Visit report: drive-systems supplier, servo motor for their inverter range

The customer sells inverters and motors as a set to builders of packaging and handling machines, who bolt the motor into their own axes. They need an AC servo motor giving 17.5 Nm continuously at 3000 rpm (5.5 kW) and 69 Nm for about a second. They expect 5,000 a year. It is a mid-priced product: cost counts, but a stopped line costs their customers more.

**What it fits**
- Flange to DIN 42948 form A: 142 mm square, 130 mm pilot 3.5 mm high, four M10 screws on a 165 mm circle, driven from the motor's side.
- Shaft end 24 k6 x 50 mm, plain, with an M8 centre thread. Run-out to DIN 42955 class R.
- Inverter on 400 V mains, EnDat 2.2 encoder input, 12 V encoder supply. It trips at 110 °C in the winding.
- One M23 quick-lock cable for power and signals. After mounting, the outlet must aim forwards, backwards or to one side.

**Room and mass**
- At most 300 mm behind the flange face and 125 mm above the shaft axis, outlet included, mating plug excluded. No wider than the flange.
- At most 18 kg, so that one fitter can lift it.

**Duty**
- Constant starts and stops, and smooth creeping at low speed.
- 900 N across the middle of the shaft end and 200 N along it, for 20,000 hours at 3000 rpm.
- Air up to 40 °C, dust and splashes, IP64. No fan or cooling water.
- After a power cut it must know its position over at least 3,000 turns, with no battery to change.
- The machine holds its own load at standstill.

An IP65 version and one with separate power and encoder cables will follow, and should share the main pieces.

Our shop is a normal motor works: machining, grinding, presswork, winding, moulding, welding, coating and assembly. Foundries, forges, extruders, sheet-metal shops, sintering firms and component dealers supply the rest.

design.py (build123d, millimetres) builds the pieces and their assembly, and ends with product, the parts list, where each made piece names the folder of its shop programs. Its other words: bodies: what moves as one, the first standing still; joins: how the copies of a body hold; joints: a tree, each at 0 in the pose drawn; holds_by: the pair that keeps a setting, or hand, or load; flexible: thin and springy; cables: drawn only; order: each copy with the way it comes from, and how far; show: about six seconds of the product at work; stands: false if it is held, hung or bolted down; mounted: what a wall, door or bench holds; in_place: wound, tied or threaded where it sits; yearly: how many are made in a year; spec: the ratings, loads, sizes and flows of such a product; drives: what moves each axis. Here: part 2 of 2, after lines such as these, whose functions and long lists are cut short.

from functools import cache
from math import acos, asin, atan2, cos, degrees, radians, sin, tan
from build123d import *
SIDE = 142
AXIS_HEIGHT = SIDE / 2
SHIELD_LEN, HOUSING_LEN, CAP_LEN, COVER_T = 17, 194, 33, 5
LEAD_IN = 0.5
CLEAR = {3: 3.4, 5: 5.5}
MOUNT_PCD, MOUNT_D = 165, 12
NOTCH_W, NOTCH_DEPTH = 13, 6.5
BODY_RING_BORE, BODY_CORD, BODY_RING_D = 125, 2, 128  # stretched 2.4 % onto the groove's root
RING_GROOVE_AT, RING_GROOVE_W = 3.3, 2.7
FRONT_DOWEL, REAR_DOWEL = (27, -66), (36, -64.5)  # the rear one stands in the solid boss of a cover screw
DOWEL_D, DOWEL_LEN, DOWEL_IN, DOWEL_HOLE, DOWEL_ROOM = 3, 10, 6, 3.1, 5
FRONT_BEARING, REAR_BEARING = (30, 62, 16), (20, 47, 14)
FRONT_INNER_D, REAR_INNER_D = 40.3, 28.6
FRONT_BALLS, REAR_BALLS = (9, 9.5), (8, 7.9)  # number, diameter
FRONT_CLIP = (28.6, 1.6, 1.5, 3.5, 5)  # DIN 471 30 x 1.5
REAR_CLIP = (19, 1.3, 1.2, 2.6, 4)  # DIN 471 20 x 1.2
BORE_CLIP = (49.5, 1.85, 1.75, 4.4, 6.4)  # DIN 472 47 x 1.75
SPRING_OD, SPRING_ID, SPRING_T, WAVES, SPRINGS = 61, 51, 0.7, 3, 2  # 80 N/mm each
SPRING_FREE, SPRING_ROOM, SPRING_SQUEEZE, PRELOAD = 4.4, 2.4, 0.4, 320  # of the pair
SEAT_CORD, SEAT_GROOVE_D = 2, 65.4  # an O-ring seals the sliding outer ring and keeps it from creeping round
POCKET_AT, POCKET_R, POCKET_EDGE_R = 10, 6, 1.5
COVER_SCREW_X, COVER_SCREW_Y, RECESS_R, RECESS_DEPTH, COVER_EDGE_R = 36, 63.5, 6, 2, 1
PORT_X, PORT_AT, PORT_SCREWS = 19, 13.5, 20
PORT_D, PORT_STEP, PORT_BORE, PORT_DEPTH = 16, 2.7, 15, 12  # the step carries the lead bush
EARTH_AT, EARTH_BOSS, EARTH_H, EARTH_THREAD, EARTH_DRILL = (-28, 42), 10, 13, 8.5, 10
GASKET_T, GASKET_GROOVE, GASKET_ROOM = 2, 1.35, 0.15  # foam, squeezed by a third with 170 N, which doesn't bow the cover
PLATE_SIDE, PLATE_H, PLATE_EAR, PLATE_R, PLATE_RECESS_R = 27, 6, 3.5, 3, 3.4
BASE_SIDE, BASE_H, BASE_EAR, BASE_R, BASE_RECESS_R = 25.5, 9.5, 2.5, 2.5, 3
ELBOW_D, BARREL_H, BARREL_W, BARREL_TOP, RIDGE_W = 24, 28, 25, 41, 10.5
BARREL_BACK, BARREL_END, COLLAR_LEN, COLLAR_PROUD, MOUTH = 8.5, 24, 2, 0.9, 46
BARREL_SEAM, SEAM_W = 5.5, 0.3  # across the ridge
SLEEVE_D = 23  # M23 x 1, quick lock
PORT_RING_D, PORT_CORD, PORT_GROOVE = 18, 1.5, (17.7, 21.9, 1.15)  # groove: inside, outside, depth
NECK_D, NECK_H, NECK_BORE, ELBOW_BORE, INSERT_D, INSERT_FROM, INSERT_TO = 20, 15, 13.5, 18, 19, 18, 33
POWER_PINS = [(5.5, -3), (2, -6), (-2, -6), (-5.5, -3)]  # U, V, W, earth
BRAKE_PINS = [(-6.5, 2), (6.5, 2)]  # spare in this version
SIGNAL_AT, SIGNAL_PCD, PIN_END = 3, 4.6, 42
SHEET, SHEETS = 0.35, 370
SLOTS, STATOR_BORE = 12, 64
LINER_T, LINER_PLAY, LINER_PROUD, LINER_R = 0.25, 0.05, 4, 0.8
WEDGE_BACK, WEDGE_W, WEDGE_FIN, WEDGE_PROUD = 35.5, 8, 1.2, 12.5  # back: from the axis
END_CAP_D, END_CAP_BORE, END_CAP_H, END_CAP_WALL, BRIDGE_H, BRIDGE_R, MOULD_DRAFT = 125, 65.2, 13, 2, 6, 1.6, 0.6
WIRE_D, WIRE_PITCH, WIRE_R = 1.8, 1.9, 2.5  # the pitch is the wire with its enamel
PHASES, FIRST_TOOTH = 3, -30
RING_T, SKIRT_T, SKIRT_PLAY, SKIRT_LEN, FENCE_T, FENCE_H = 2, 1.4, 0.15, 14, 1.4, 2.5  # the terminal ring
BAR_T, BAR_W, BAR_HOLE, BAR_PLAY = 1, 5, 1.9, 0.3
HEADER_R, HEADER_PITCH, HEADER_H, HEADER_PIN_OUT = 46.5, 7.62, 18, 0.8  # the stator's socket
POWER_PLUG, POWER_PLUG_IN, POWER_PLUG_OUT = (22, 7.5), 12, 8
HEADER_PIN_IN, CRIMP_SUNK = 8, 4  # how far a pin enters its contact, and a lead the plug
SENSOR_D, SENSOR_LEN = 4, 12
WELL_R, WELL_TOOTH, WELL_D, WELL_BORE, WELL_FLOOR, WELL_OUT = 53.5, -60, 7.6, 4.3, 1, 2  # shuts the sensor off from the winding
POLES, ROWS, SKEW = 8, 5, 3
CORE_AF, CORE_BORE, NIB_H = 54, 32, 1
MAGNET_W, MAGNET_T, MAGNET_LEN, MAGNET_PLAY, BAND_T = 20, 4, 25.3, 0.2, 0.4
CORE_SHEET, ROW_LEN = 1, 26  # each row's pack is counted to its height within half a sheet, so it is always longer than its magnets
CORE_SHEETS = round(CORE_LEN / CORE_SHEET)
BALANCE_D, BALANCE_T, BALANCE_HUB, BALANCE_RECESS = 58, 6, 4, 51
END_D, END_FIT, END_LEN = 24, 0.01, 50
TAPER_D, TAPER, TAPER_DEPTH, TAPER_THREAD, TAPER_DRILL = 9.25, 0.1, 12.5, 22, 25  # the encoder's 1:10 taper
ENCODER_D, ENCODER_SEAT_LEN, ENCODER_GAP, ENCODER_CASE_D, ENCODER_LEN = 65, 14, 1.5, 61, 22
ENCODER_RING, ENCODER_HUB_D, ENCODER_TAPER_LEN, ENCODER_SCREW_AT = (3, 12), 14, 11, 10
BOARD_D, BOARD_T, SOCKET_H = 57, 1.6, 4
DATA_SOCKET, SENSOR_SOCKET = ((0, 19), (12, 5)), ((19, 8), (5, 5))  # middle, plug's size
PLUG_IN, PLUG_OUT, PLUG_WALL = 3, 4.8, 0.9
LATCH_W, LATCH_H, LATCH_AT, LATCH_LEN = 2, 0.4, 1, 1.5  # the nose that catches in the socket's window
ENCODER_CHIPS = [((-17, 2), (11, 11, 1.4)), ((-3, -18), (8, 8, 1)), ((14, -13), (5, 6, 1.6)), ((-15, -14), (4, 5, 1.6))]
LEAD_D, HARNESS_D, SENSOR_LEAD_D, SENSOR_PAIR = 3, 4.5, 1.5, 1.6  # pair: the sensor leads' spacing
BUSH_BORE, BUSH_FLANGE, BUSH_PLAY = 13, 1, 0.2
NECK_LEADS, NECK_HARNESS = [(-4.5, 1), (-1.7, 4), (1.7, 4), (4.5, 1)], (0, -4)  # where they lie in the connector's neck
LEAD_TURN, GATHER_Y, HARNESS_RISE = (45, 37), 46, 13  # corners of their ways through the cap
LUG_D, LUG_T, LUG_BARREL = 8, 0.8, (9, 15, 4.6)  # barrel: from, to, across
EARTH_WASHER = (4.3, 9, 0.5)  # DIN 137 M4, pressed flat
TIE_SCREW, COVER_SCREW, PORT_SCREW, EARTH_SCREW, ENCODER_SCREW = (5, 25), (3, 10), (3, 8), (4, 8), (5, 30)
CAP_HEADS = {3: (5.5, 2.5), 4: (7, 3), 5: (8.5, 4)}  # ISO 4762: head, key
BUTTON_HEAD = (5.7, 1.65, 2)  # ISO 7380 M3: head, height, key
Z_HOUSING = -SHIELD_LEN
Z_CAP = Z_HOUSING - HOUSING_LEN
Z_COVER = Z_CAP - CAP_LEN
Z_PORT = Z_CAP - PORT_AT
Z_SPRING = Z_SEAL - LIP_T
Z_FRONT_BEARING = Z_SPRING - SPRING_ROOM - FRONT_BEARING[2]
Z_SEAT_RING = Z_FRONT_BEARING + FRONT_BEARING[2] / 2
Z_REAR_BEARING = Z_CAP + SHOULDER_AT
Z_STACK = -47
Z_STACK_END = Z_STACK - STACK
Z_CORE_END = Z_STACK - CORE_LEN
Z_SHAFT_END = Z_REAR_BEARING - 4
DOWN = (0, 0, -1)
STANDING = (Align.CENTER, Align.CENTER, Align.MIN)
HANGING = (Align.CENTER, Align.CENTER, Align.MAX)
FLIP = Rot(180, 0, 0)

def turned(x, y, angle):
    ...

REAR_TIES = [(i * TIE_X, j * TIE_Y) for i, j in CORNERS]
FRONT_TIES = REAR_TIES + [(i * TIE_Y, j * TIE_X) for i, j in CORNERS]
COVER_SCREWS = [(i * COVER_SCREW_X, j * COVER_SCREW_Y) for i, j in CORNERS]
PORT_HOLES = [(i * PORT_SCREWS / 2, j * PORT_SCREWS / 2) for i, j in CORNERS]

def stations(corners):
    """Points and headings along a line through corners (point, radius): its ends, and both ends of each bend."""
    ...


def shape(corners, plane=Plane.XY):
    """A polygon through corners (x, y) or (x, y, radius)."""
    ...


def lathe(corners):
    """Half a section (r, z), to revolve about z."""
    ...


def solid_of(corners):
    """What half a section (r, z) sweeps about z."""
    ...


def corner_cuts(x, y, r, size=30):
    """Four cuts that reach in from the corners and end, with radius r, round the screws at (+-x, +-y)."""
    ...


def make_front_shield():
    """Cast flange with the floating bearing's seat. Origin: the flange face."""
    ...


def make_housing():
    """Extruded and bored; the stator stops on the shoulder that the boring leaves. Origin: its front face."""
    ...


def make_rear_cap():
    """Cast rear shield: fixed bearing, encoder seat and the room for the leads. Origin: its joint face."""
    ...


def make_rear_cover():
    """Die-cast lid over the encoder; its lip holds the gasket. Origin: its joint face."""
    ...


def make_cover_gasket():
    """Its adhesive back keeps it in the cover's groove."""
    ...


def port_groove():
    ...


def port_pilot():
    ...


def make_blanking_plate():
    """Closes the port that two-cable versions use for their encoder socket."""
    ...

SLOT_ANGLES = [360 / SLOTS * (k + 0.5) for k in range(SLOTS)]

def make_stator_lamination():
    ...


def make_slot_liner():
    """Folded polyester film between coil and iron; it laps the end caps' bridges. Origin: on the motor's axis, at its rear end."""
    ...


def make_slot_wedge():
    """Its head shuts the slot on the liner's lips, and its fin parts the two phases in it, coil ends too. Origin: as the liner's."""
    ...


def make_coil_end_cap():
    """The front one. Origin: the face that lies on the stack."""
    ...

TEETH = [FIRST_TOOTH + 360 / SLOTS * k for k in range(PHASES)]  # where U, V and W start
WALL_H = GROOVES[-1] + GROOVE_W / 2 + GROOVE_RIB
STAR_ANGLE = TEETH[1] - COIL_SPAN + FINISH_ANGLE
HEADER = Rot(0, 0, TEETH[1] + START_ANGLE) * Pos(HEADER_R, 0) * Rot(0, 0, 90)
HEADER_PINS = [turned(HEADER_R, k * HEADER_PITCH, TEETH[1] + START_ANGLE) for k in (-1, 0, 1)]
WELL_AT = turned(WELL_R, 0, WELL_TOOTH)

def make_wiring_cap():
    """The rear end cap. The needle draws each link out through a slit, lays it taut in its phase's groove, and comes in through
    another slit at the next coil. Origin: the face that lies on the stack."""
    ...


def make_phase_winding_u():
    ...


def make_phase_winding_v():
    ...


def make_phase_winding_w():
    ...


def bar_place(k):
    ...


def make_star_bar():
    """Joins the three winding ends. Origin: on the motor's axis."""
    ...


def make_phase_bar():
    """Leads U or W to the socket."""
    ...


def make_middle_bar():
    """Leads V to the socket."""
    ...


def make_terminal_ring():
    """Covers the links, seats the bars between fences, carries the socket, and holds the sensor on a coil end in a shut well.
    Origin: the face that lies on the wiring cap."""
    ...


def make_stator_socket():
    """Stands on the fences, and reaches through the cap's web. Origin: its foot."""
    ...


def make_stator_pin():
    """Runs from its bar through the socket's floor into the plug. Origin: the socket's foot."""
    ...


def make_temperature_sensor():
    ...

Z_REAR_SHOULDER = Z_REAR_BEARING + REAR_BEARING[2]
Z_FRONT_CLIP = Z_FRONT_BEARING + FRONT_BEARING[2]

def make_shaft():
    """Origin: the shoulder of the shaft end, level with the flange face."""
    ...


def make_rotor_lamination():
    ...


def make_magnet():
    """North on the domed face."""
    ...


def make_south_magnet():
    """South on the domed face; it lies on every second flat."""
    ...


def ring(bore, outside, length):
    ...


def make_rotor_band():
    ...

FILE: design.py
def make_balance_ring():
    """Ends the rotor stack; balancing putty goes under its rim. Origin: the face that lies on the stack."""
    bore, rim, recess = CORE_BORE / 2, BALANCE_D / 2, BALANCE_RECESS / 2
    with BuildPart() as p:
        revolve(lathe([
            (bore + LEAD_IN, 0), (rim, 0), (rim, BALANCE_T - LEAD_IN), (rim - LEAD_IN, BALANCE_T), (recess, BALANCE_T),
            (recess, BALANCE_HUB, 0.5), (bore + LEAD_IN, BALANCE_HUB), (bore, BALANCE_HUB - LEAD_IN), (bore, LEAD_IN)]), Axis.Z)
    return p.part


# ---- Bearings, spring and circlips


def inner_ring(sizes, inner_d, balls):
    """With its balls."""
    bore, outside, width = sizes
    with BuildPart() as p:
        add(ring(bore, inner_d, width))
        with Locations((0, 0, width / 2)):
            with PolarLocations((bore + outside) / 4, balls[0]):
                Sphere(balls[1] / 2)
    return p.part


def outer_ring(sizes, inner_d, balls, seal_gap):
    """With both seals."""
    bore, outside, width = sizes
    lip, land, r = inner_d / 2 + seal_gap, (bore + outside - inner_d) / 2, outside / 2
    half = [(lip, 1.4), (lip, 0.4), (land + 1, 0.4), (land + 1, 0), (r - 0.3, 0), (r, 0.3)]
    with BuildPart() as p:
        revolve(lathe([(land, 1.4), *half, *[(x, width - z) for x, z in half[::-1]], (land, width - 1.4)]), Axis.Z)
        with Locations((0, 0, width / 2)):
            Torus((bore + outside) / 4, balls[1] / 2 + 0.03, mode=Mode.SUBTRACT)
    return p.part


def make_front_bearing_inner():
    return inner_ring(FRONT_BEARING, FRONT_INNER_D, FRONT_BALLS)


def make_front_bearing_outer():
    """Its two seals rub on the inner ring: they shut the shaft's way out against dust and splash."""
    return outer_ring(FRONT_BEARING, FRONT_INNER_D, FRONT_BALLS, 0)


def make_rear_bearing_inner():
    return inner_ring(REAR_BEARING, REAR_INNER_D, REAR_BALLS)


def make_rear_bearing_outer():
    return outer_ring(REAR_BEARING, REAR_INNER_D, REAR_BALLS, 0.05)


def make_wave_spring():
    """One of the pair that preloads both bearings; drawn a little higher than it sits, not at its free height. Origin: the middle of its height."""
    rise = (SPRING_ROOM + SPRING_SQUEEZE - SPRINGS * SPRING_T) / 2
    inner, outer = (Edge.make_spline([Vector(*turned(d / 2, 0, a), rise * cos(radians(WAVES * a)) - SPRING_T / 2) for a in range(0, 360, 5)], periodic=True)
                    for d in (SPRING_ID, SPRING_OD))
    with BuildPart() as p:
        extrude(Face.make_surface_from_curves(inner, outer), SPRING_T, dir=(0, 0, 1))
    return p.part


def circlip(sizes, way):
    """way: 1 on a shaft, -1 in a bore."""
    groove_d, _, thickness, back, lug = sizes
    r = groove_d / 2
    with BuildPart() as p:
        with BuildSketch():
            free = Pos(0, -way * back / 4) * Circle(r + way * back * 0.75, mode=Mode.PRIVATE)
            seated = Circle(r, mode=Mode.PRIVATE)
            outside, inside = (free, seated)[::way]
            add(outside)
            add(inside, mode=Mode.SUBTRACT)
            eyes = [turned(0, r + way * (lug / 2 + 0.1), side * degrees(0.8 * lug / r)) for side in (1, -1)]
            with Locations(eyes):
                Circle(lug / 2)
                Circle(lug / 5, mode=Mode.SUBTRACT)
            with Locations((0, r)):
                Rectangle(0.9 * lug, 3 * lug, mode=Mode.SUBTRACT)
        extrude(amount=thickness)
    return p.part


def make_front_circlip():
    return circlip(FRONT_CLIP, 1)


def make_rear_circlip():
    return circlip(REAR_CLIP, 1)


def make_bore_circlip():
    return circlip(BORE_CLIP, -1)


# ---- Encoder: a bought unit. Origin: the shaft's rear end


def make_encoder_case():
    """With its turn-counting gears; an eccentric screw spreads the ring that clamps it in the cap."""
    case, clamp, (start, end) = ENCODER_CASE_D / 2, ENCODER_D / 2 + 0.01, ENCODER_RING
    with BuildPart() as p:
        revolve(lathe([
            (ENCODER_HUB_D / 2 + 0.05, -ENCODER_GAP), (case, -ENCODER_GAP), (case, -start), (clamp - LEAD_IN, -start),
            (clamp, -start - LEAD_IN), (clamp, -end), (case, -end), (case, -ENCODER_LEN - BOARD_T - 2),
            (BOARD_D / 2 + 0.2, -ENCODER_LEN - BOARD_T - 2), (BOARD_D / 2 + 0.2, -ENCODER_LEN), (ENCODER_HUB_D / 2 + 0.05, -ENCODER_LEN)]), Axis.Z)
        with Locations((0, -clamp, -start)):
            Box(2, 2 * (clamp - case), end - start, align=HANGING, mode=Mode.SUBTRACT)
    return p.part


def plug_section(size, grow=0):
    """A plug's section, keyed by one cut corner."""
    x, y = size[0] / 2 + grow, size[1] / 2 + grow
    return shape([(-x, -y), (x, -y), (x, y - 1.2), (x - 1.2, y), (-x, y)])


def make_encoder_board():
    """The encoder's own electronics, with the sockets for the harness and the temperature sensor. Origin: its face on the case."""
    with BuildPart() as p:
        Cylinder(BOARD_D / 2, BOARD_T, align=HANGING)
        Hole(ENCODER_HUB_D / 2 + 1)
        for at, size in (DATA_SOCKET, SENSOR_SOCKET):
            extrude(Pos(*at, -BOARD_T) * plug_section(size, PLUG_WALL), SOCKET_H, dir=DOWN)
            extrude(Pos(*at, PLUG_IN - BOARD_T - SOCKET_H) * plug_section(size), PLUG_IN, dir=DOWN, mode=Mode.SUBTRACT)
            with Locations((at[0], at[1] - size[1] / 2, LATCH_AT - 0.1 - BOARD_T - SOCKET_H)):
                Box(LATCH_W + 0.4, 3 * PLUG_WALL, LATCH_LEN + 0.3, align=STANDING, mode=Mode.SUBTRACT)
        for at, size in ENCODER_CHIPS:
            with Locations((*at, -BOARD_T)):
                Box(*size, align=HANGING)
    return p.part


def make_encoder_shaft():
    hub, bore, tip = ENCODER_HUB_D / 2, 5.3 / 2, (TAPER_D - TAPER * ENCODER_TAPER_LEN) / 2
    with BuildPart() as p:
        revolve(lathe([
            (bore, ENCODER_TAPER_LEN), (tip, ENCODER_TAPER_LEN), ((TAPER_D + TAPER * ENCODER_GAP) / 2, -ENCODER_GAP), (hub, -ENCODER_GAP),
            (hub, -ENCODER_LEN - BOARD_T), (4.6, -ENCODER_LEN - BOARD_T), (4.6, -ENCODER_SCREW_AT), (bore, -ENCODER_SCREW_AT)]), Axis.Z)
    return p.part


def plug(size, inside=PLUG_IN, outside=PLUG_OUT):
    """Origin: the mouth of its socket."""
    side = -size[1] / 2
    with BuildPart() as p:
        extrude(plug_section(size), inside, dir=(0, 0, 1))
        extrude(shape([(side, LATCH_AT), (side - LATCH_H, LATCH_AT + 0.2), (side, LATCH_AT + LATCH_LEN)], Plane.YZ), LATCH_W / 2, both=True)
        Box(size[0] + 2 * PLUG_WALL, size[1] + 2 * PLUG_WALL, outside, align=HANGING)
    return p.part


def make_encoder_plug():
    return plug(DATA_SOCKET[1])


def make_sensor_plug():
    return plug(SENSOR_SOCKET[1])


def make_stator_plug():
    with BuildPart() as p:
        add(plug(POWER_PLUG, POWER_PLUG_IN, POWER_PLUG_OUT))
        with GridLocations(HEADER_PITCH, 0, PHASES, 1):
            Hole(LEAD_D / 2)
    return p.part


def make_stator_contact():
    """Crimped on its lead; the springs that grip the pin are drawn as a plain bore"""
    r, bore, back, floor = LEAD_D / 2, WIRE_D / 2, CRIMP_SUNK - POWER_PLUG_OUT, POWER_PLUG_IN - HEADER_PIN_IN - 1
    return solid_of([(0, back), (r, back), (r, POWER_PLUG_IN), (bore, POWER_PLUG_IN), (bore, floor), (0, floor)])


# ---- Connector: a bought unit. Origin: the middle of its foot; the mouth points along y


def across(y):
    """The plane square to the connector's barrel at y, with its origin on the barrel's axis."""
    return Plane((0, y, BARREL_H), x_dir=(-1, 0, 0), z_dir=(0, 1, 0))


def barrel_section(grow=0):
    w, top, ridge = BARREL_W / 2 + grow, BARREL_TOP - BARREL_H + grow, RIDGE_W / 2 + grow / 2
    return shape([(-ridge, top), (-w, top - 5.5, 6), (-w, -w, w - 1), (w, -w, w - 1), (w, top - 5.5, 6), (ridge, top)])


def make_connector_base():
    with BuildPart() as p:
        with BuildSketch():
            RectangleRounded(BASE_SIDE, BASE_SIDE, BASE_R)
        extrude(amount=BASE_H)
        chamfer(p.edges().group_by(Axis.Z)[-1], LEAD_IN)
        extrude(Pos(0, 0, BASE_EAR) * corner_cuts(PORT_SCREWS / 2, PORT_SCREWS / 2, BASE_RECESS_R, 10), BASE_H, mode=Mode.SUBTRACT)
        Cylinder(NECK_D / 2, NECK_H, align=STANDING)
        revolve(port_pilot(), Axis.Z)
        revolve(port_groove(), Axis.Z, mode=Mode.SUBTRACT)
        Hole(NECK_BORE / 2)
        with Locations(PORT_HOLES):
            Hole(CLEAR[3] / 2)
    return p.part


def make_connector_elbow():
    """Turns by hand on the base's neck; the seal between them keeps it where it is put."""
    r, foot = ELBOW_D / 2, BASE_H + 0.1
    with BuildPart() as p:
        revolve(lathe([(0, foot), (r - 1, foot), (r - 1, foot + 1.5), (r, foot + 2.5), (r, BARREL_TOP - 3),
                       (r - 2, BARREL_TOP + 0.5), (0, BARREL_TOP + 0.5)]), Axis.Z)
        with BuildSketch(across(-r - 1)):  # the upright part stays under the barrel's roof
            with Locations((0, 15)):
                Rectangle(2 * BARREL_W, 30)
            add(barrel_section(), mode=Mode.SUBTRACT)
        extrude(amount=2 * r + 2, mode=Mode.SUBTRACT)
        extrude(across(-BARREL_BACK) * barrel_section(), BARREL_BACK + BARREL_END)
        extrude(across(BARREL_END) * barrel_section(COLLAR_PROUD), COLLAR_LEN)
        with Locations((0, -BARREL_BACK + 3, BARREL_TOP)):
            Hole(1.2, 0.8)
        with Locations((0, BARREL_SEAM, BARREL_TOP)):
            Box(BARREL_W, SEAM_W, SEAM_W, align=HANGING, mode=Mode.SUBTRACT)
        with Locations((0, 0, foot)):
            Cylinder(NECK_D / 2 + 0.04, NECK_H - BASE_H, align=STANDING, mode=Mode.SUBTRACT)
            Cylinder(ELBOW_BORE / 2, BARREL_H - foot, align=STANDING, mode=Mode.SUBTRACT)
        with BuildSketch(across(-6)):
            Circle(INSERT_D / 2)
        extrude(amount=MOUTH, mode=Mode.SUBTRACT)
    return p.part


def make_connector_sleeve():
    """The plated mouth: M23 x 1 thread, cut away in three places for the quick lock. Origin: its foot."""
    r, length = SLEEVE_D / 2, MOUTH - BARREL_END - COLLAR_LEN
    with BuildPart() as p:
        revolve(lathe([(INSERT_D / 2, 0), (r, 0), (r, 2), (r - 0.8, 2), (r - 0.8, 4), (r, 4.5), (r, 13), (r - 0.8, 13.5),
                       (r - 0.8, length - LEAD_IN), (r - 1.3, length), (INSERT_D / 2, length)]), Axis.Z)
        with Locations((0, 0, 4)):
            with PolarLocations(r + 0.25, 3, 30):
                Box(2, SLEEVE_D / 2, length, align=STANDING, mode=Mode.SUBTRACT)
    return p.part


SIGNAL_PINS = [(x, y + SIGNAL_AT) for x, y in (turned(SIGNAL_PCD / 2, 0, 60 * k) for k in range(6))]
PINS = [(POWER_PINS, 2), (BRAKE_PINS, 1), (SIGNAL_PINS, 0.8)]


def make_connector_insert():
    """Origin: its rear face."""
    with BuildPart() as p:
        Cylinder(INSERT_D / 2, INSERT_TO - INSERT_FROM, align=STANDING)
        with BuildSketch(Plane.XY.offset(INSERT_TO - INSERT_FROM)):  # the shroud round the encoder's contacts keys the plug
            with Locations((0, SIGNAL_AT)):
                Circle(SIGNAL_PCD / 2 + 2.2)
                Circle(SIGNAL_PCD / 2 + 1.4, mode=Mode.SUBTRACT)
        extrude(amount=PIN_END - INSERT_TO + 1)
        for places, d in PINS:
            with Locations(places):
                Hole(d / 2)
    return p.part


def contact(d):
    with BuildPart() as p:
        Cylinder(d / 2, PIN_END - INSERT_FROM, align=STANDING)
        chamfer(p.edges().group_by(Axis.Z)[-1], d / 4)
    return p.part


def make_power_contact():
    return contact(PINS[0][1])


def make_brake_contact():
    return contact(PINS[1][1])


def make_signal_contact():
    return contact(PINS[2][1])


# ---- Standard parts


def make_lead_bush():
    """Lines the port, so that no lead chafes on the casting; the connector shuts its flange in. Origin: under the flange."""
    bore, body, flange, end = BUSH_BORE / 2, (PORT_BORE - BUSH_PLAY) / 2, (PORT_D - BUSH_PLAY) / 2, PORT_STEP - PORT_DEPTH
    return solid_of([(bore, end, 0.4), (body, end, 0.4), (body, 0), (flange, 0), (flange, BUSH_FLANGE), (bore, BUSH_FLANGE, 0.4)])


def make_earth_washer():
    return ring(*EARTH_WASHER)


def make_earth_lug():
    start, end, d = LUG_BARREL
    with BuildPart() as p:
        with BuildSketch():
            Circle(LUG_D / 2)
            Rectangle(start + 1, d - 1.6, align=(Align.MIN, Align.CENTER))
            Circle(4.3 / 2, mode=Mode.SUBTRACT)
        extrude(amount=-LUG_T)
        with BuildSketch(Plane.YZ.offset(start)):
            with Locations((0, 0.1 - d / 2)):
                Circle(d / 2)
        extrude(amount=end - start)
    return p.part


def screw(size, length, head, key, depth):
    """head: the corners (r, z) of its outline, from the bearing face to the top."""
    r, tip = size / 2, 0.12 * size
    with BuildPart() as p:
        revolve(lathe([(0, -length), (r - tip, -length), (r, tip - length), (r, 0), *head, (0, head[-1][1])]), Axis.Z)
        with BuildSketch(Plane.XY.offset(head[-1][1])):
            RegularPolygon(key / 2, 6, major_radius=False)
        extrude(amount=-depth, mode=Mode.SUBTRACT)
    return p.part


def cap_screw(size, length):
    d, key = CAP_HEADS[size]
    return screw(size, length, [(d / 2, 0), (d / 2, 0.9 * size), (0.45 * d, size)], key, 0.55 * size)


def make_tie_screw():
    return cap_screw(*TIE_SCREW)


def make_cover_screw():
    return cap_screw(*COVER_SCREW)


def make_earth_screw():
    return cap_screw(*EARTH_SCREW)


def make_encoder_screw():
    return cap_screw(*ENCODER_SCREW)


def make_port_screw():
    d, height, key = BUTTON_HEAD
    return screw(*PORT_SCREW, [(d / 2, 0), (d / 2, 0.25), (0.4 * d, height - 0.4, 2), (key * 0.6, height)], key, 1.1)


def make_dowel():
    with BuildPart() as p:
        Cylinder(DOWEL_D / 2, DOWEL_LEN, align=STANDING)
        chamfer(p.edges().filter_by(GeomType.CIRCLE), 0.3)
    return p.part


def o_ring(bore, cord):
    with BuildPart() as p:
        Torus((bore + cord) / 2, cord / 2)
    return p.part


def make_body_ring():
    """As it sits, stretched."""
    return o_ring(BODY_RING_D, BODY_CORD)


def make_seat_ring():
    return o_ring(FRONT_BEARING[1], SEAT_CORD)


def make_port_ring():
    return o_ring(PORT_RING_D, PORT_CORD)


# ---- Assembly

MOTOR = Pos(0, 0, AXIS_HEIGHT) * Location(Plane.YZ)
CONNECTOR, BLANK = (Pos(Z_PORT, side * PORT_X, SIDE) for side in (1, -1))


def at(z, x=0, y=0, angle=0):
    """A place in the motor: z along the shaft, then turned about it."""
    return MOTOR * Rot(0, 0, angle) * Pos(x, y, z)


def in_barrel(y, x=0, up=0):
    return CONNECTOR * Location(across(y)) * Pos(x, up)


Z_TERMINALS = Z_STACK_END - WALL_H
Z_BARS = Z_TERMINALS - RING_T - BAR_T
Z_HEADER = Z_TERMINALS - RING_T - FENCE_H
Z_POWER_PLUG = Z_HEADER - HEADER_H
Z_BOARD = Z_SHAFT_END - ENCODER_LEN
Z_SOCKET = Z_BOARD - BOARD_T - SOCKET_H
Z_PLUG = Z_SOCKET - PLUG_OUT / 2
Z_RING = RING_GROOVE_AT + RING_GROOVE_W / 2
Z_SENSOR = Z_STACK_END - END_CAP_H - WELL_FLOOR
Z_WASHER = Z_CAP - EARTH_H - LUG_T - EARTH_WASHER[2]
# Each row's front and each magnet's angle; the even flats take those with north outside
NORTH, SOUTH = ([(Z_STACK - ROW_LEN * row, SKEW * row + 360 / POLES * k) for row in range(ROWS) for k in range(first, POLES, 2)] for first in (0, 1))

if __name__ == "__main__":
    stator_sheet, liner, wedge, phase_bar = make_stator_lamination(), make_slot_liner(), make_slot_wedge(), make_phase_bar()
    rotor_sheet, magnet, south_magnet = make_rotor_lamination(), make_magnet(), make_south_magnet()
    balance_ring, body_ring, port_ring, dowel = make_balance_ring(), make_body_ring(), make_port_ring(), make_dowel()
    tie_screw, cover_screw, port_screw = make_tie_screw(), make_cover_screw(), make_port_screw()
    power_contact, brake_contact, signal_contact = make_power_contact(), make_brake_contact(), make_signal_contact()
    stator_pin, stator_contact, wave_spring = make_stator_pin(), make_stator_contact(), make_wave_spring()
    assembly = Compound(children=[
        at(Z_HOUSING) * make_housing(),  # Housing-1
        at(0) * make_front_shield(),  # Front shield-1
        at(Z_CAP) * make_rear_cap(),  # Rear cap-1
        at(Z_COVER) * make_rear_cover(),  # Rear cover-1
        at(Z_COVER - GASKET_GROOVE) * make_cover_gasket(),  # Cover gasket-1
        BLANK * make_blanking_plate(),  # Blanking plate-1
        *[at(z) * body_ring for z in (Z_HOUSING - Z_RING, Z_CAP + Z_RING)],  # Body ring
        *[port * Pos(0, 0, PORT_GROOVE[2] - PORT_CORD / 2) * port_ring for port in (CONNECTOR, BLANK)],  # Port ring
        at(Z_SEAT_RING) * make_seat_ring(),  # Seat ring-1
        *[place * dowel for place in (at(Z_HOUSING - DOWEL_IN, *FRONT_DOWEL), at(Z_CAP + DOWEL_IN - DOWEL_LEN, *REAR_DOWEL))],  # Dowel
        *[at(-NOTCH_DEPTH, x, y) * tie_screw for x, y in FRONT_TIES],  # Tie screw
        *[at(Z_CAP - POCKET_AT, x, y) * FLIP * tie_screw for x, y in REAR_TIES],  # Tie screw
        *[at(Z_COVER - COVER_T + RECESS_DEPTH, x, y) * FLIP * cover_screw for x, y in COVER_SCREWS],  # Cover screw
        *[port * Pos(x, y, ear) * port_screw for port, ear in ((CONNECTOR, BASE_EAR), (BLANK, PLATE_EAR)) for x, y in PORT_HOLES],  # Port screw
        *[at(Z_STACK - SHEET * (k + 1)) * stator_sheet for k in range(SHEETS)],  # Stator lamination
        *[at(Z_STACK_END - LINER_PROUD, angle=a) * liner for a in SLOT_ANGLES],  # Slot liner
        *[at(Z_STACK_END - WEDGE_PROUD, angle=a) * wedge for a in SLOT_ANGLES],  # Slot wedge
        at(Z_STACK) * make_coil_end_cap(),  # Coil end cap-1
        at(Z_STACK_END) * make_wiring_cap(),  # Wiring cap-1
        at(Z_STACK_END, angle=TEETH[0]) * make_phase_winding_u(),  # Phase winding U-1
        at(Z_STACK_END, angle=TEETH[1]) * make_phase_winding_v(),  # Phase winding V-1
        at(Z_STACK_END, angle=TEETH[2]) * make_phase_winding_w(),  # Phase winding W-1
        at(Z_TERMINALS) * make_terminal_ring(),  # Terminal ring-1
        at(Z_BARS, angle=STAR_ANGLE) * make_star_bar(),  # Star bar-1
        *[at(Z_BARS) * bar_place(k) * phase_bar for k in (0, 2)],  # Phase bar
        at(Z_BARS) * bar_place(1) * make_middle_bar(),  # Middle bar-1
        at(Z_HEADER) * HEADER * make_stator_socket(),  # Stator socket-1
        *[at(Z_HEADER, *pin) * stator_pin for pin in HEADER_PINS],  # Stator pin
        at(Z_POWER_PLUG) * HEADER * make_stator_plug(),  # Stator plug-1
        *[at(Z_POWER_PLUG, *pin) * stator_contact for pin in HEADER_PINS],  # Stator contact

        at(Z_SENSOR, *WELL_AT) * make_temperature_sensor(),  # Temperature sensor-1
        at(0) * make_shaft(),  # Shaft-1
        *[at(Z_STACK - CORE_SHEET * (k + 1), angle=SKEW * (k * ROWS // CORE_SHEETS)) * rotor_sheet for k in range(CORE_SHEETS)],  # Rotor lamination
        *[at(z - (ROW_LEN + MAGNET_LEN) / 2, angle=a) * magnet for z, a in NORTH],  # Magnet
        *[at(z - (ROW_LEN + MAGNET_LEN) / 2, angle=a) * south_magnet for z, a in SOUTH],  # South magnet
        at(Z_CORE_END) * make_rotor_band(),  # Rotor band-1
        *[place * balance_ring for place in (at(Z_STACK), at(Z_CORE_END) * FLIP)],  # Balance ring
        at(Z_FRONT_BEARING) * make_front_bearing_inner(),  # Front bearing inner-1
        at(Z_FRONT_BEARING) * make_front_bearing_outer(),  # Front bearing outer-1
        at(Z_REAR_BEARING) * make_rear_bearing_inner(),  # Rear bearing inner-1
        at(Z_REAR_BEARING) * make_rear_bearing_outer(),  # Rear bearing outer-1
        *[at(Z_SPRING - SPRING_ROOM / 2 + SPRING_T * ((SPRINGS - 1) / 2 - k)) * wave_spring for k in range(SPRINGS)],  # Wave spring
        at(Z_FRONT_CLIP) * make_front_circlip(),  # Front circlip-1
        at(Z_REAR_BEARING - REAR_CLIP[2]) * make_rear_circlip(),  # Rear circlip-1
        at(Z_REAR_SHOULDER) * make_bore_circlip(),  # Bore circlip-1
        at(Z_SHAFT_END) * make_encoder_case(),  # Encoder case-1
        at(Z_BOARD) * make_encoder_board(),  # Encoder board-1
        at(Z_SHAFT_END) * make_encoder_shaft(),  # Encoder shaft-1
        at(Z_SHAFT_END - ENCODER_SCREW_AT) * FLIP * make_encoder_screw(),  # Encoder screw-1
        at(Z_SOCKET, *DATA_SOCKET[0]) * make_encoder_plug(),  # Encoder plug-1
        at(Z_SOCKET, *SENSOR_SOCKET[0]) * make_sensor_plug(),  # Sensor plug-1
        at(Z_CAP - EARTH_H, *EARTH_AT) * make_earth_lug(),  # Earth lug-1
        at(Z_WASHER, *EARTH_AT) * make_earth_washer(),  # Earth washer-1
        at(Z_WASHER, *EARTH_AT) * FLIP * make_earth_screw(),  # Earth screw-1
        CONNECTOR * Pos(0, 0, -PORT_STEP) * make_lead_bush(),  # Lead bush-1
        CONNECTOR * make_connector_base(),  # Connector base-1
        CONNECTOR * make_connector_elbow(),  # Connector elbow-1
        in_barrel(BARREL_END + COLLAR_LEN) * make_connector_sleeve(),  # Connector sleeve-1
        in_barrel(INSERT_FROM) * make_connector_insert(),  # Connector insert-1
        *[in_barrel(INSERT_FROM, *pin) * power_contact for pin in POWER_PINS],  # Power contact
        *[in_barrel(INSERT_FROM, *pin) * brake_contact for pin in BRAKE_PINS],  # Brake contact
        *[in_barrel(INSERT_FROM, *pin) * signal_contact for pin in SIGNAL_PINS],  # Signal contact
    ])


def copies(name, last, first=1):
    return [f"{name}-{k}" for k in range(first, last + 1)]


def made(name, material, finish, **more):
    return {name: {"folder": name.lower().replace(" ", "_"), "material": material, "finish": finish, **more}}


def bought(name, what, **more):
    return {name: {"bought": what, **more}}


def one_by_one(names, way, travel):
    return [{"put": [name], "from": way, "travel": travel} for name in names]


def put(names, way, travel):
    return {"put": names, "from": way, "travel": travel}


def in_motor(x, y, z):
    return at(z, x, y).position


def in_port(x, y, z):
    return CONNECTOR.position + Vector(x, y, z)


def cable(d, finish, corners):
    """Bent at three diameters' radius; what lies above the connector's base turns with the elbow."""
    marks = stations([(corner, 3 * d) for corner in corners])
    return {"d": d, "finish": finish,
            "through": [["elbow" if point.Z > SIDE + BASE_H else "frame", list(point), list(way)] for point, way in marks]}


def to_contact(neck, pin):
    """From under the port, up the connector's neck, to the back of a contact."""
    return [in_port(*neck, GATHER_Y - SIDE / 2), in_port(*neck, BARREL_H + pin[1]), in_barrel(INSERT_FROM, *pin).position]


def phase_lead(k, finish):
    """From the plug in a loose bow round the encoder, which takes up the connector's swivel; each lead keeps a plane of its own."""
    back = Z_POWER_PLUG - POWER_PLUG_OUT
    z = back - 3 * LEAD_D - (PHASES - 1 - k) * (LEAD_D + 0.3) - 0.5
    return cable(LEAD_D, finish, [in_motor(*HEADER_PINS[k], back + CRIMP_SUNK), in_motor(*HEADER_PINS[k], z), in_motor(*LEAD_TURN, z),
                                  *to_contact(NECK_LEADS[k], POWER_PINS[k])])


def earth_lead():
    lug = in_motor(EARTH_AT[0] + LUG_BARREL[1], EARTH_AT[1], Z_CAP - EARTH_H - LUG_BARREL[2] / 2)
    return cable(LEAD_D, "#9acd32 plastic", [lug, lug + Vector(0, 3 * LEAD_D, 0), *to_contact(NECK_LEADS[-1], POWER_PINS[-1])])


def harness():
    (x, y), (_, h) = DATA_SOCKET
    return cable(HARNESS_D, "grey plastic",
                 [in_motor(x, y + h / 2 + PLUG_WALL, Z_PLUG), in_motor(x, y + HARNESS_RISE, Z_PLUG), *to_contact(NECK_HARNESS, (0, SIGNAL_AT))])


def sensor_lead(side, finish):
    """Up the well and over the encoder, far from the phases."""
    (x, y), (_, h) = SENSOR_SOCKET
    off = side * SENSOR_PAIR / 2
    start = WELL_AT[0] + off, WELL_AT[1]
    return cable(SENSOR_LEAD_D, finish, [in_motor(*start, Z_SENSOR - SENSOR_LEN), in_motor(*start, Z_PLUG),
                                         in_motor(x + off, y - 3 * h, Z_PLUG), in_motor(x + off, y - h / 2 - PLUG_WALL, Z_PLUG)])


PAINT, DARK_PAINT = "#7d7b84 paint", "#2e2e33 paint"
FRONT, REAR, TOP = [1, 0, 0], [-1, 0, 0], [0, 0, 1]
ENCODER = "inductive multiturn absolute encoder, 19 + 12 bit, EnDat 2.2, 12 V 0.15 A, 1:10 taper, clamp ring 65"
RECEPTACLE = "M23 hybrid angled swivel receptacle, 630 V 30 A, quick lock"
POWER_HEADER = f"keyed 3-pin power header, pitch {HEADER_PITCH}, solder pins, 630 V 32 A, 150 C"
CRIMP_PLUG = f"keyed, latching 3-pin power plug, pitch {HEADER_PITCH}, crimp contacts, 630 V 32 A, 150 C"
BEARING_6206 = "deep-groove ball bearing 6206-LLH C3, light contact seals, greased for 9200 rpm"
BEARING_6204 = "deep-groove ball bearing 6204-2RZ C3, greased for 9000 rpm"
WIRE = f"enamelled copper magnet wire {WIRE_D} mm, grade 2, 200 C, 38 m, 630 V 12.3 A"
LOAF = f"NdFeB loaf magnet N38UH {MAGNET_W} x {MAGNET_T} x {MAGNET_LEN}"
STATOR_SHEETS, ROTOR_SHEETS = copies("Stator lamination", SHEETS), copies("Rotor lamination", CORE_SHEETS)
MAGNETS = dict(zip(copies("Magnet", len(NORTH)) + copies("South magnet", len(SOUTH)), NORTH + SOUTH))
LINERS, WEDGES, WINDINGS = copies("Slot liner", SLOTS), copies("Slot wedge", SLOTS), [f"Phase winding {phase}-1" for phase in "UVW"]
END_CAPS, BARS = ["Coil end cap-1", "Wiring cap-1"], ["Phase bar-1", "Middle bar-1", "Phase bar-2"]
ELBOW = ["Connector elbow-1", "Connector sleeve-1", "Connector insert-1", *copies("Power contact", 4), *copies("Brake contact", 2),
         *copies("Signal contact", 6)]

product = {
    "name": "AC servo motor, 142 mm flange, 17.5 Nm at 3000 rpm",
    "yearly": 5000,
    "pieces": {
        **made("Housing", "aluminium 6063-T6", PAINT),
        **made("Front shield", "aluminium A356", PAINT),  # T6
        **made("Rear cap", "aluminium A356", PAINT),  # T6
        **made("Rear cover", "aluminium A380", PAINT),
        **made("Cover gasket", "foam", "black rubber"),  # closed-cell silicone foam with an adhesive back
        **made("Blanking plate", "zinc", DARK_PAINT),
        **made("Stator lamination", "electrical steel M270-35A", "steel"),
        **made("Slot liner", "PET", "white plastic", flexible=True),  # faced with aramid paper, for 155 C
        **made("Coil end cap", "PPS-GF40", "#e3d5ae plastic"),
        **made("Wiring cap", "PPS-GF40", "#e3d5ae plastic"),
        **made("Terminal ring", "PPS-GF40", "#e3d5ae plastic"),
        **made("Slot wedge", "PPS-GF40", "#e3d5ae plastic"),
        **made("Star bar", "copper", "tin"),
        **made("Phase bar", "copper", "tin"),
        **made("Middle bar", "copper", "tin"),
        **made("Shaft", "steel C45", "steel"),
        **made("Rotor lamination", "steel DC01", "steel"),
        **made("Balance ring", "aluminium 6061-T6", "aluminium"),
        **{f"Phase winding {phase}": {"bought": WIRE, "material": "copper", "finish": "copper", "grams": 857, "flexible": True} for phase in "UVW"},
        **bought("Magnet", f"{LOAF}, north on the domed face", material="NdFeB", finish="nickel", grams=13.1),
        **bought("South magnet", f"{LOAF}, south on the domed face", material="NdFeB", finish="nickel", grams=13.1),
        **bought("Rotor band", "resin-impregnated glass banding tape 0.2 x 20", material="glass cloth", finish="#d8c98a plastic", grams=18),
        **bought("Front bearing inner", BEARING_6206, material="bearing steel 100Cr6", finish="steel", grams=95),
        **bought("Front bearing outer", BEARING_6206, material="bearing steel 100Cr6", finish="steel", grams=105),
        **bought("Rear bearing inner", BEARING_6204, material="bearing steel 100Cr6", finish="steel", grams=50),
        **bought("Rear bearing outer", BEARING_6204, material="bearing steel 100Cr6", finish="steel", grams=56),
        **bought("Wave spring", f"wave spring washer for a 62 bore, {WAVES} waves, {SPRING_FREE - SPRING_T:g} high, "
                                f"{PRELOAD / SPRINGS:g} N at {SPRING_ROOM - SPRING_T:g}",
                 material="spring steel", finish="blackened steel", grams=4.9, flexible=True),
        **bought("Front circlip", "circlip DIN 471 30x1.5", material="spring steel", finish="blackened steel", grams=3.3, flexible=True),
        **bought("Rear circlip", "circlip DIN 471 20x1.2", material="spring steel", finish="blackened steel", grams=1.3, flexible=True),
        **bought("Bore circlip", "circlip DIN 472 47x1.75", material="spring steel", finish="blackened steel", grams=6.7, flexible=True),
        **bought("Encoder case", ENCODER, material="aluminium", finish="aluminium", grams=95),
        **bought("Encoder board", ENCODER, material="FR4", finish="green plastic", grams=12),
        **bought("Encoder shaft", ENCODER, material="stainless steel 303", finish="steel", grams=23),
        **bought("Encoder plug", "keyed, latching 12-pin board plug, 50 V 2 A", material="PA6-GF30 V0", finish="black plastic", grams=1),
        **bought("Sensor plug", "keyed, latching 2-pin board plug, 50 V 2 A", material="PA6-GF30 V0", finish="white plastic", grams=0.4),
        **bought("Temperature sensor", "silicon temperature sensor KTY83-110, 2 mA, sensor and leads double-sleeved, tested at 4 kV",
                 material="epoxy", finish="#c9b27c plastic", grams=1),
        **bought("Stator socket", POWER_HEADER, material="PPS-GF40", finish="black plastic", grams=4),
        **bought("Stator pin", POWER_HEADER, material="brass", finish="tin", grams=0.4),
        **bought("Stator plug", CRIMP_PLUG, material="PPS-GF40", finish="black plastic", grams=5),
        **bought("Stator contact", CRIMP_PLUG, material="brass", finish="tin", grams=0.7),
        **bought("Lead bush", "flanged insulating bush, 13 bore, for a 15 hole", material="PA6-GF30", finish="white plastic", grams=0.6),
        **bought("Earth lug", "crimp ring terminal M4, 2.5 mm2", material="copper", finish="tin", grams=1),
        **bought("Connector base", RECEPTACLE, material="zinc", finish=DARK_PAINT, grams=28),
        **bought("Connector elbow", RECEPTACLE, material="zinc", finish=DARK_PAINT, grams=62),
        **bought("Connector sleeve", RECEPTACLE, material="brass", finish="nickel", grams=16),
        **bought("Connector insert", RECEPTACLE, material="PA6-GF30 V0", finish="orange plastic", grams=4),
        **bought("Power contact", RECEPTACLE, material="brass", finish="gold", grams=0.5),
        **bought("Brake contact", RECEPTACLE, material="brass", finish="gold", grams=0.15),
        **bought("Signal contact", RECEPTACLE, material="brass", finish="gold", grams=0.1),
        **bought("Body ring", f"O-ring {BODY_RING_BORE} x {BODY_CORD}, fitted stretched", material="rubber FKM", finish="black rubber"),
        **bought("Seat ring", f"ORING {FRONT_BEARING[1]}x{SEAT_CORD}", material="rubber FKM"),
        **bought("Port ring", f"ORING {PORT_RING_D}x{PORT_CORD}", material="rubber FKM"),
        **bought("Dowel", f"ISO2338 {DOWEL_D}x{DOWEL_LEN}"),
        **bought("Tie screw", "ISO4762 M%dx%d with locking patch" % TIE_SCREW),
        **bought("Cover screw", "ISO4762 M%dx%d with locking patch" % COVER_SCREW),
        **bought("Port screw", "ISO7380 M%dx%d with locking patch" % PORT_SCREW),
        **bought("Earth screw", "ISO4762 M%dx%d" % EARTH_SCREW),
        **bought("Earth washer", f"DIN137 M{EARTH_SCREW[0]}"),
        **bought("Encoder screw", "ISO4762 M%dx%d with locking patch" % ENCODER_SCREW),
    },
    "bodies": {
        "frame": ["Housing-1"],
        "rotor": ["Shaft-1", *ROTOR_SHEETS, *MAGNETS, "Rotor band-1", *copies("Balance ring", 2), "Front bearing inner-1", "Rear bearing inner-1",
                  "Front circlip-1", "Rear circlip-1", "Encoder shaft-1", "Encoder screw-1"],
        "elbow": ELBOW,
    },
    "joins": [
        *[[sheet, following, "press"] for sheet, following in zip(STATOR_SHEETS, STATOR_SHEETS[1:])],  # by their half-shears, in the die
        *[[sheet, "Housing-1", "press"] for sheet in STATOR_SHEETS],  # shrunk in as one pack
        *[[name, "Shaft-1", "press"] for name in (*ROTOR_SHEETS, *copies("Balance ring", 2))],  # over the knurl
        *[[name, "Shaft-1", "press"] for name in ("Front bearing inner-1", "Rear bearing inner-1")],  # m5 and k5, between shoulder and circlip
        # A magnet is glued to all the sheets of its row
        *[[name, ROTOR_SHEETS[int((Z_STACK - z + ROW_LEN / 2) / CORE_SHEET)], "glue"] for name, (z, _) in MAGNETS.items()],
        *[["Rotor band-1", name, "glue"] for name in MAGNETS],
        *[[name, "Housing-1", "press"] for name in copies("Dowel", 2)],
        *[[name, cap, "glue"] for name in WINDINGS for cap in END_CAPS],  # impregnating resin
        *[[name, WINDINGS[(k + 1) % PHASES], "glue"] for k, name in enumerate(LINERS)],  # the same
        *[[wedge_copy, liner_copy, "glue"] for wedge_copy, liner_copy in zip(WEDGES, LINERS)],  # the same
        *[[name, "Terminal ring-1", "glue"] for name in ("Wiring cap-1", "Star bar-1", *BARS, "Temperature sensor-1")],  # the same
        *[[name, "Star bar-1", "solder"] for name in WINDINGS],  # tin-silver, which melts at 221 C; the PPS bears 260
        *[[name, bar, "solder"] for name, bar in zip(WINDINGS, BARS)],
        *[[pin, bar, "solder"] for pin, bar in zip(copies("Stator pin", PHASES), BARS)],
        ["Cover gasket-1", "Rear cover-1", "glue"],
        ["Front circlip-1", "Shaft-1", "snap"], ["Rear circlip-1", "Shaft-1", "snap"], ["Bore circlip-1", "Rear cap-1", "snap"],
        ["Encoder case-1", "Rear cap-1", "clamp"], ["Stator plug-1", "Stator socket-1", "snap"],
        ["Encoder plug-1", "Encoder board-1", "snap"], ["Sensor plug-1", "Encoder board-1", "snap"],
    ],
    "joints": [
        {"name": "shaft", "type": "hinge", "on": "frame", "moves": "rotor", "at": [0, 0, AXIS_HEIGHT], "axis": FRONT},
        {"name": "swivel", "type": "hinge", "on": "frame", "moves": "elbow", "at": [Z_PORT, PORT_X, SIDE + BASE_H], "axis": TOP,
         "range": [-135, 135], "holds_by": ["Connector base-1", "Connector elbow-1"]},  # its stops are inside the connector
    ],
    # 3000 rpm is the rated speed; 400 V reaches about 4000, and bearings and band stand 9000
    "drives": [{"joint": "shaft", "by": [WINDINGS[0], "Magnet-1"], "rated": 17.5, "peak": 69, "speed": 3000 * 6, "brake": False}],
    # Supply: an inverter on 400 V mains, outside the motor. Fuses, current limit and safe torque off are its own, and it cuts
    # the current when the sensor reads 110 C. No brake and no fan: the heat leaves by the housing and the flange.
    #   Motor: 3 x 400 V, 10.6 A rated, 12.3 A at stall, 70 A for a second at peak torque, by contacts U, V and W (2 mm, 30 A) and
    #     three 2.5 mm2 leads to the stator's plug, and on by its contacts, the socket's pins and the bars; the star bar closes the circuit
    #   Earth: the fourth power contact, by a 2.5 mm2 lead to the lug on the rear cap, and on by bare joint faces and screws
    #   Encoder: 12 V, 0.15 A from the inverter, with clock and data, by the six signal contacts and the shielded harness
    #   Temperature sensor: 2 mA from the encoder, by two leads to its plug. Its sleeves and the shut well (1 mm of PPS) are
    #     the reinforced insulation between the winding and the 12 V side
    "cables": [phase_lead(0, "blue plastic"), phase_lead(1, "brown plastic"), phase_lead(2, "black plastic"), earth_lead(), harness(),
               sensor_lead(1, "red plastic"), sensor_lead(-1, "white plastic")],
    "order": [
        *one_by_one(STATOR_SHEETS, REAR, 1),  # in the die, from which they come as one pack
        put(["Coil end cap-1"], FRONT, 10), put(["Wiring cap-1"], REAR, 10),
        put(LINERS, REAR, 155),
        *[{"put": [name], "in_place": "wound"} for name in WINDINGS],  # U first, in the lowest groove
        put(WEDGES, REAR, 165),
        put(["Terminal ring-1"], REAR, 25), put(["Star bar-1"], REAR, 10),
        {"group": "terminals", "steps": [{"put": ["Stator socket-1", *copies("Stator pin", PHASES)]}, put(BARS, FRONT, 10)]},
        put(["@terminals"], REAR, 10),
        put(["Temperature sensor-1"], REAR, 30),
        put(["Housing-1"], FRONT, 195),  # after impregnation, heated to 160 C, which opens it by 0.43
        put(["Dowel-1"], FRONT, 15), put(["Dowel-2"], REAR, 15),
        {"group": "front", "steps": [{"put": ["Front shield-1"]}, put(["Body ring-1"], REAR, 15),
                                     *one_by_one(copies("Wave spring", SPRINGS), REAR, 25), put(["Seat ring-1"], REAR, 15)]},
        put(["@front"], FRONT, 20),
        put(copies("Tie screw", 8), FRONT, 35),
        {"group": "rotor", "steps": [
            {"put": ["Shaft-1"]},
            *one_by_one(["Balance ring-1", *ROTOR_SHEETS, "Balance ring-2"], REAR, 185),  # the sheets go on in five packs
            *[put([name], list(at(0, angle=a).x_axis.direction), 10) for name, (_, a) in MAGNETS.items()],
            {"put": ["Rotor band-1"], "in_place": "wound"},
            put(["Front bearing inner-1", "Front bearing outer-1"], FRONT, 85),
            put(["Front circlip-1"], FRONT, 70),
            {"group": "rear", "steps": [
                {"put": ["Rear cap-1"]}, put(["Rear bearing inner-1", "Rear bearing outer-1"], FRONT, 25),
                put(["Bore circlip-1"], FRONT, 10), put(["Body ring-2"], FRONT, 25)]},
            put(["@rear"], REAR, 40),  # pressed on by the inner ring, through the cap's bore, with the shaft's end on the anvil
            put(["Rear circlip-1"], REAR, 40)]},
        put(["@rotor"], REAR, 270),  # on a guide, against the magnets' pull, the cap turned to meet its dowel
        put(copies("Tie screw", 12, 9), REAR, 55),
        put(["Lead bush-1"], TOP, 15), put(copies("Port ring", 2), TOP, 10),
        # The connector comes with its leads crimped in; they go down the bush, the earth lug first,
        # and their free contacts are then latched in the plugs
        put(["Connector base-1", *ELBOW], TOP, 20), put(["Blanking plate-1"], TOP, 20),
        *[{"put": [name], "path": [[0, 0, PORT_SCREW[1] + 0.2], [2 * x, 0, 0]]} for name, (x, _) in zip(copies("Port screw", 4), PORT_HOLES)],
        put(copies("Port screw", 8, 5), TOP, 15),
        put(["Earth lug-1"], REAR, 25), put(["Earth washer-1"], REAR, 25), put(["Earth screw-1"], REAR, 35),
        put(["Encoder case-1", "Encoder board-1", "Encoder shaft-1"], REAR, 50), put(["Encoder screw-1"], REAR, 60),
        put(["Encoder plug-1", "Sensor plug-1"], REAR, 15), put(["Stator plug-1", *copies("Stator contact", PHASES)], REAR, 45),
        {"group": "cover", "steps": [{"put": ["Rear cover-1"]}, put(["Cover gasket-1"], FRONT, 10)]},
        put(["@cover"], REAR, 20),
        put(copies("Cover screw", 4), REAR, 20),
    ],
    "show": [{"move": {"swivel": 90}, "seconds": 1}, {"move": {"shaft": 1080}, "seconds": 2, "steady": True},
             {"move": {"shaft": 0}, "seconds": 2}, {"move": {"swivel": 0}, "seconds": 1}],
    "stands": False,
    "mounted": ["Front shield-1"],
    "spec": {"grams": 14500, "size": [END_LEN - Z_COVER + COVER_T, SIDE, SIDE + BARREL_TOP], "mates": [["Front shield-1", f"PCD {MOUNT_PCD}"]],
             "volts": 400, "watts": 5500, "ip": 64,
             "loads": [{"on": "Shaft-1", "newtons": 900, "way": DOWN, "at": [END_LEN / 2, 0, AXIS_HEIGHT]},
                       {"on": "Shaft-1", "newtons": 200, "way": FRONT, "at": [END_LEN, 0, AXIS_HEIGHT]},
                       {"joint": "shaft", "newton_metres": 69}]},
}
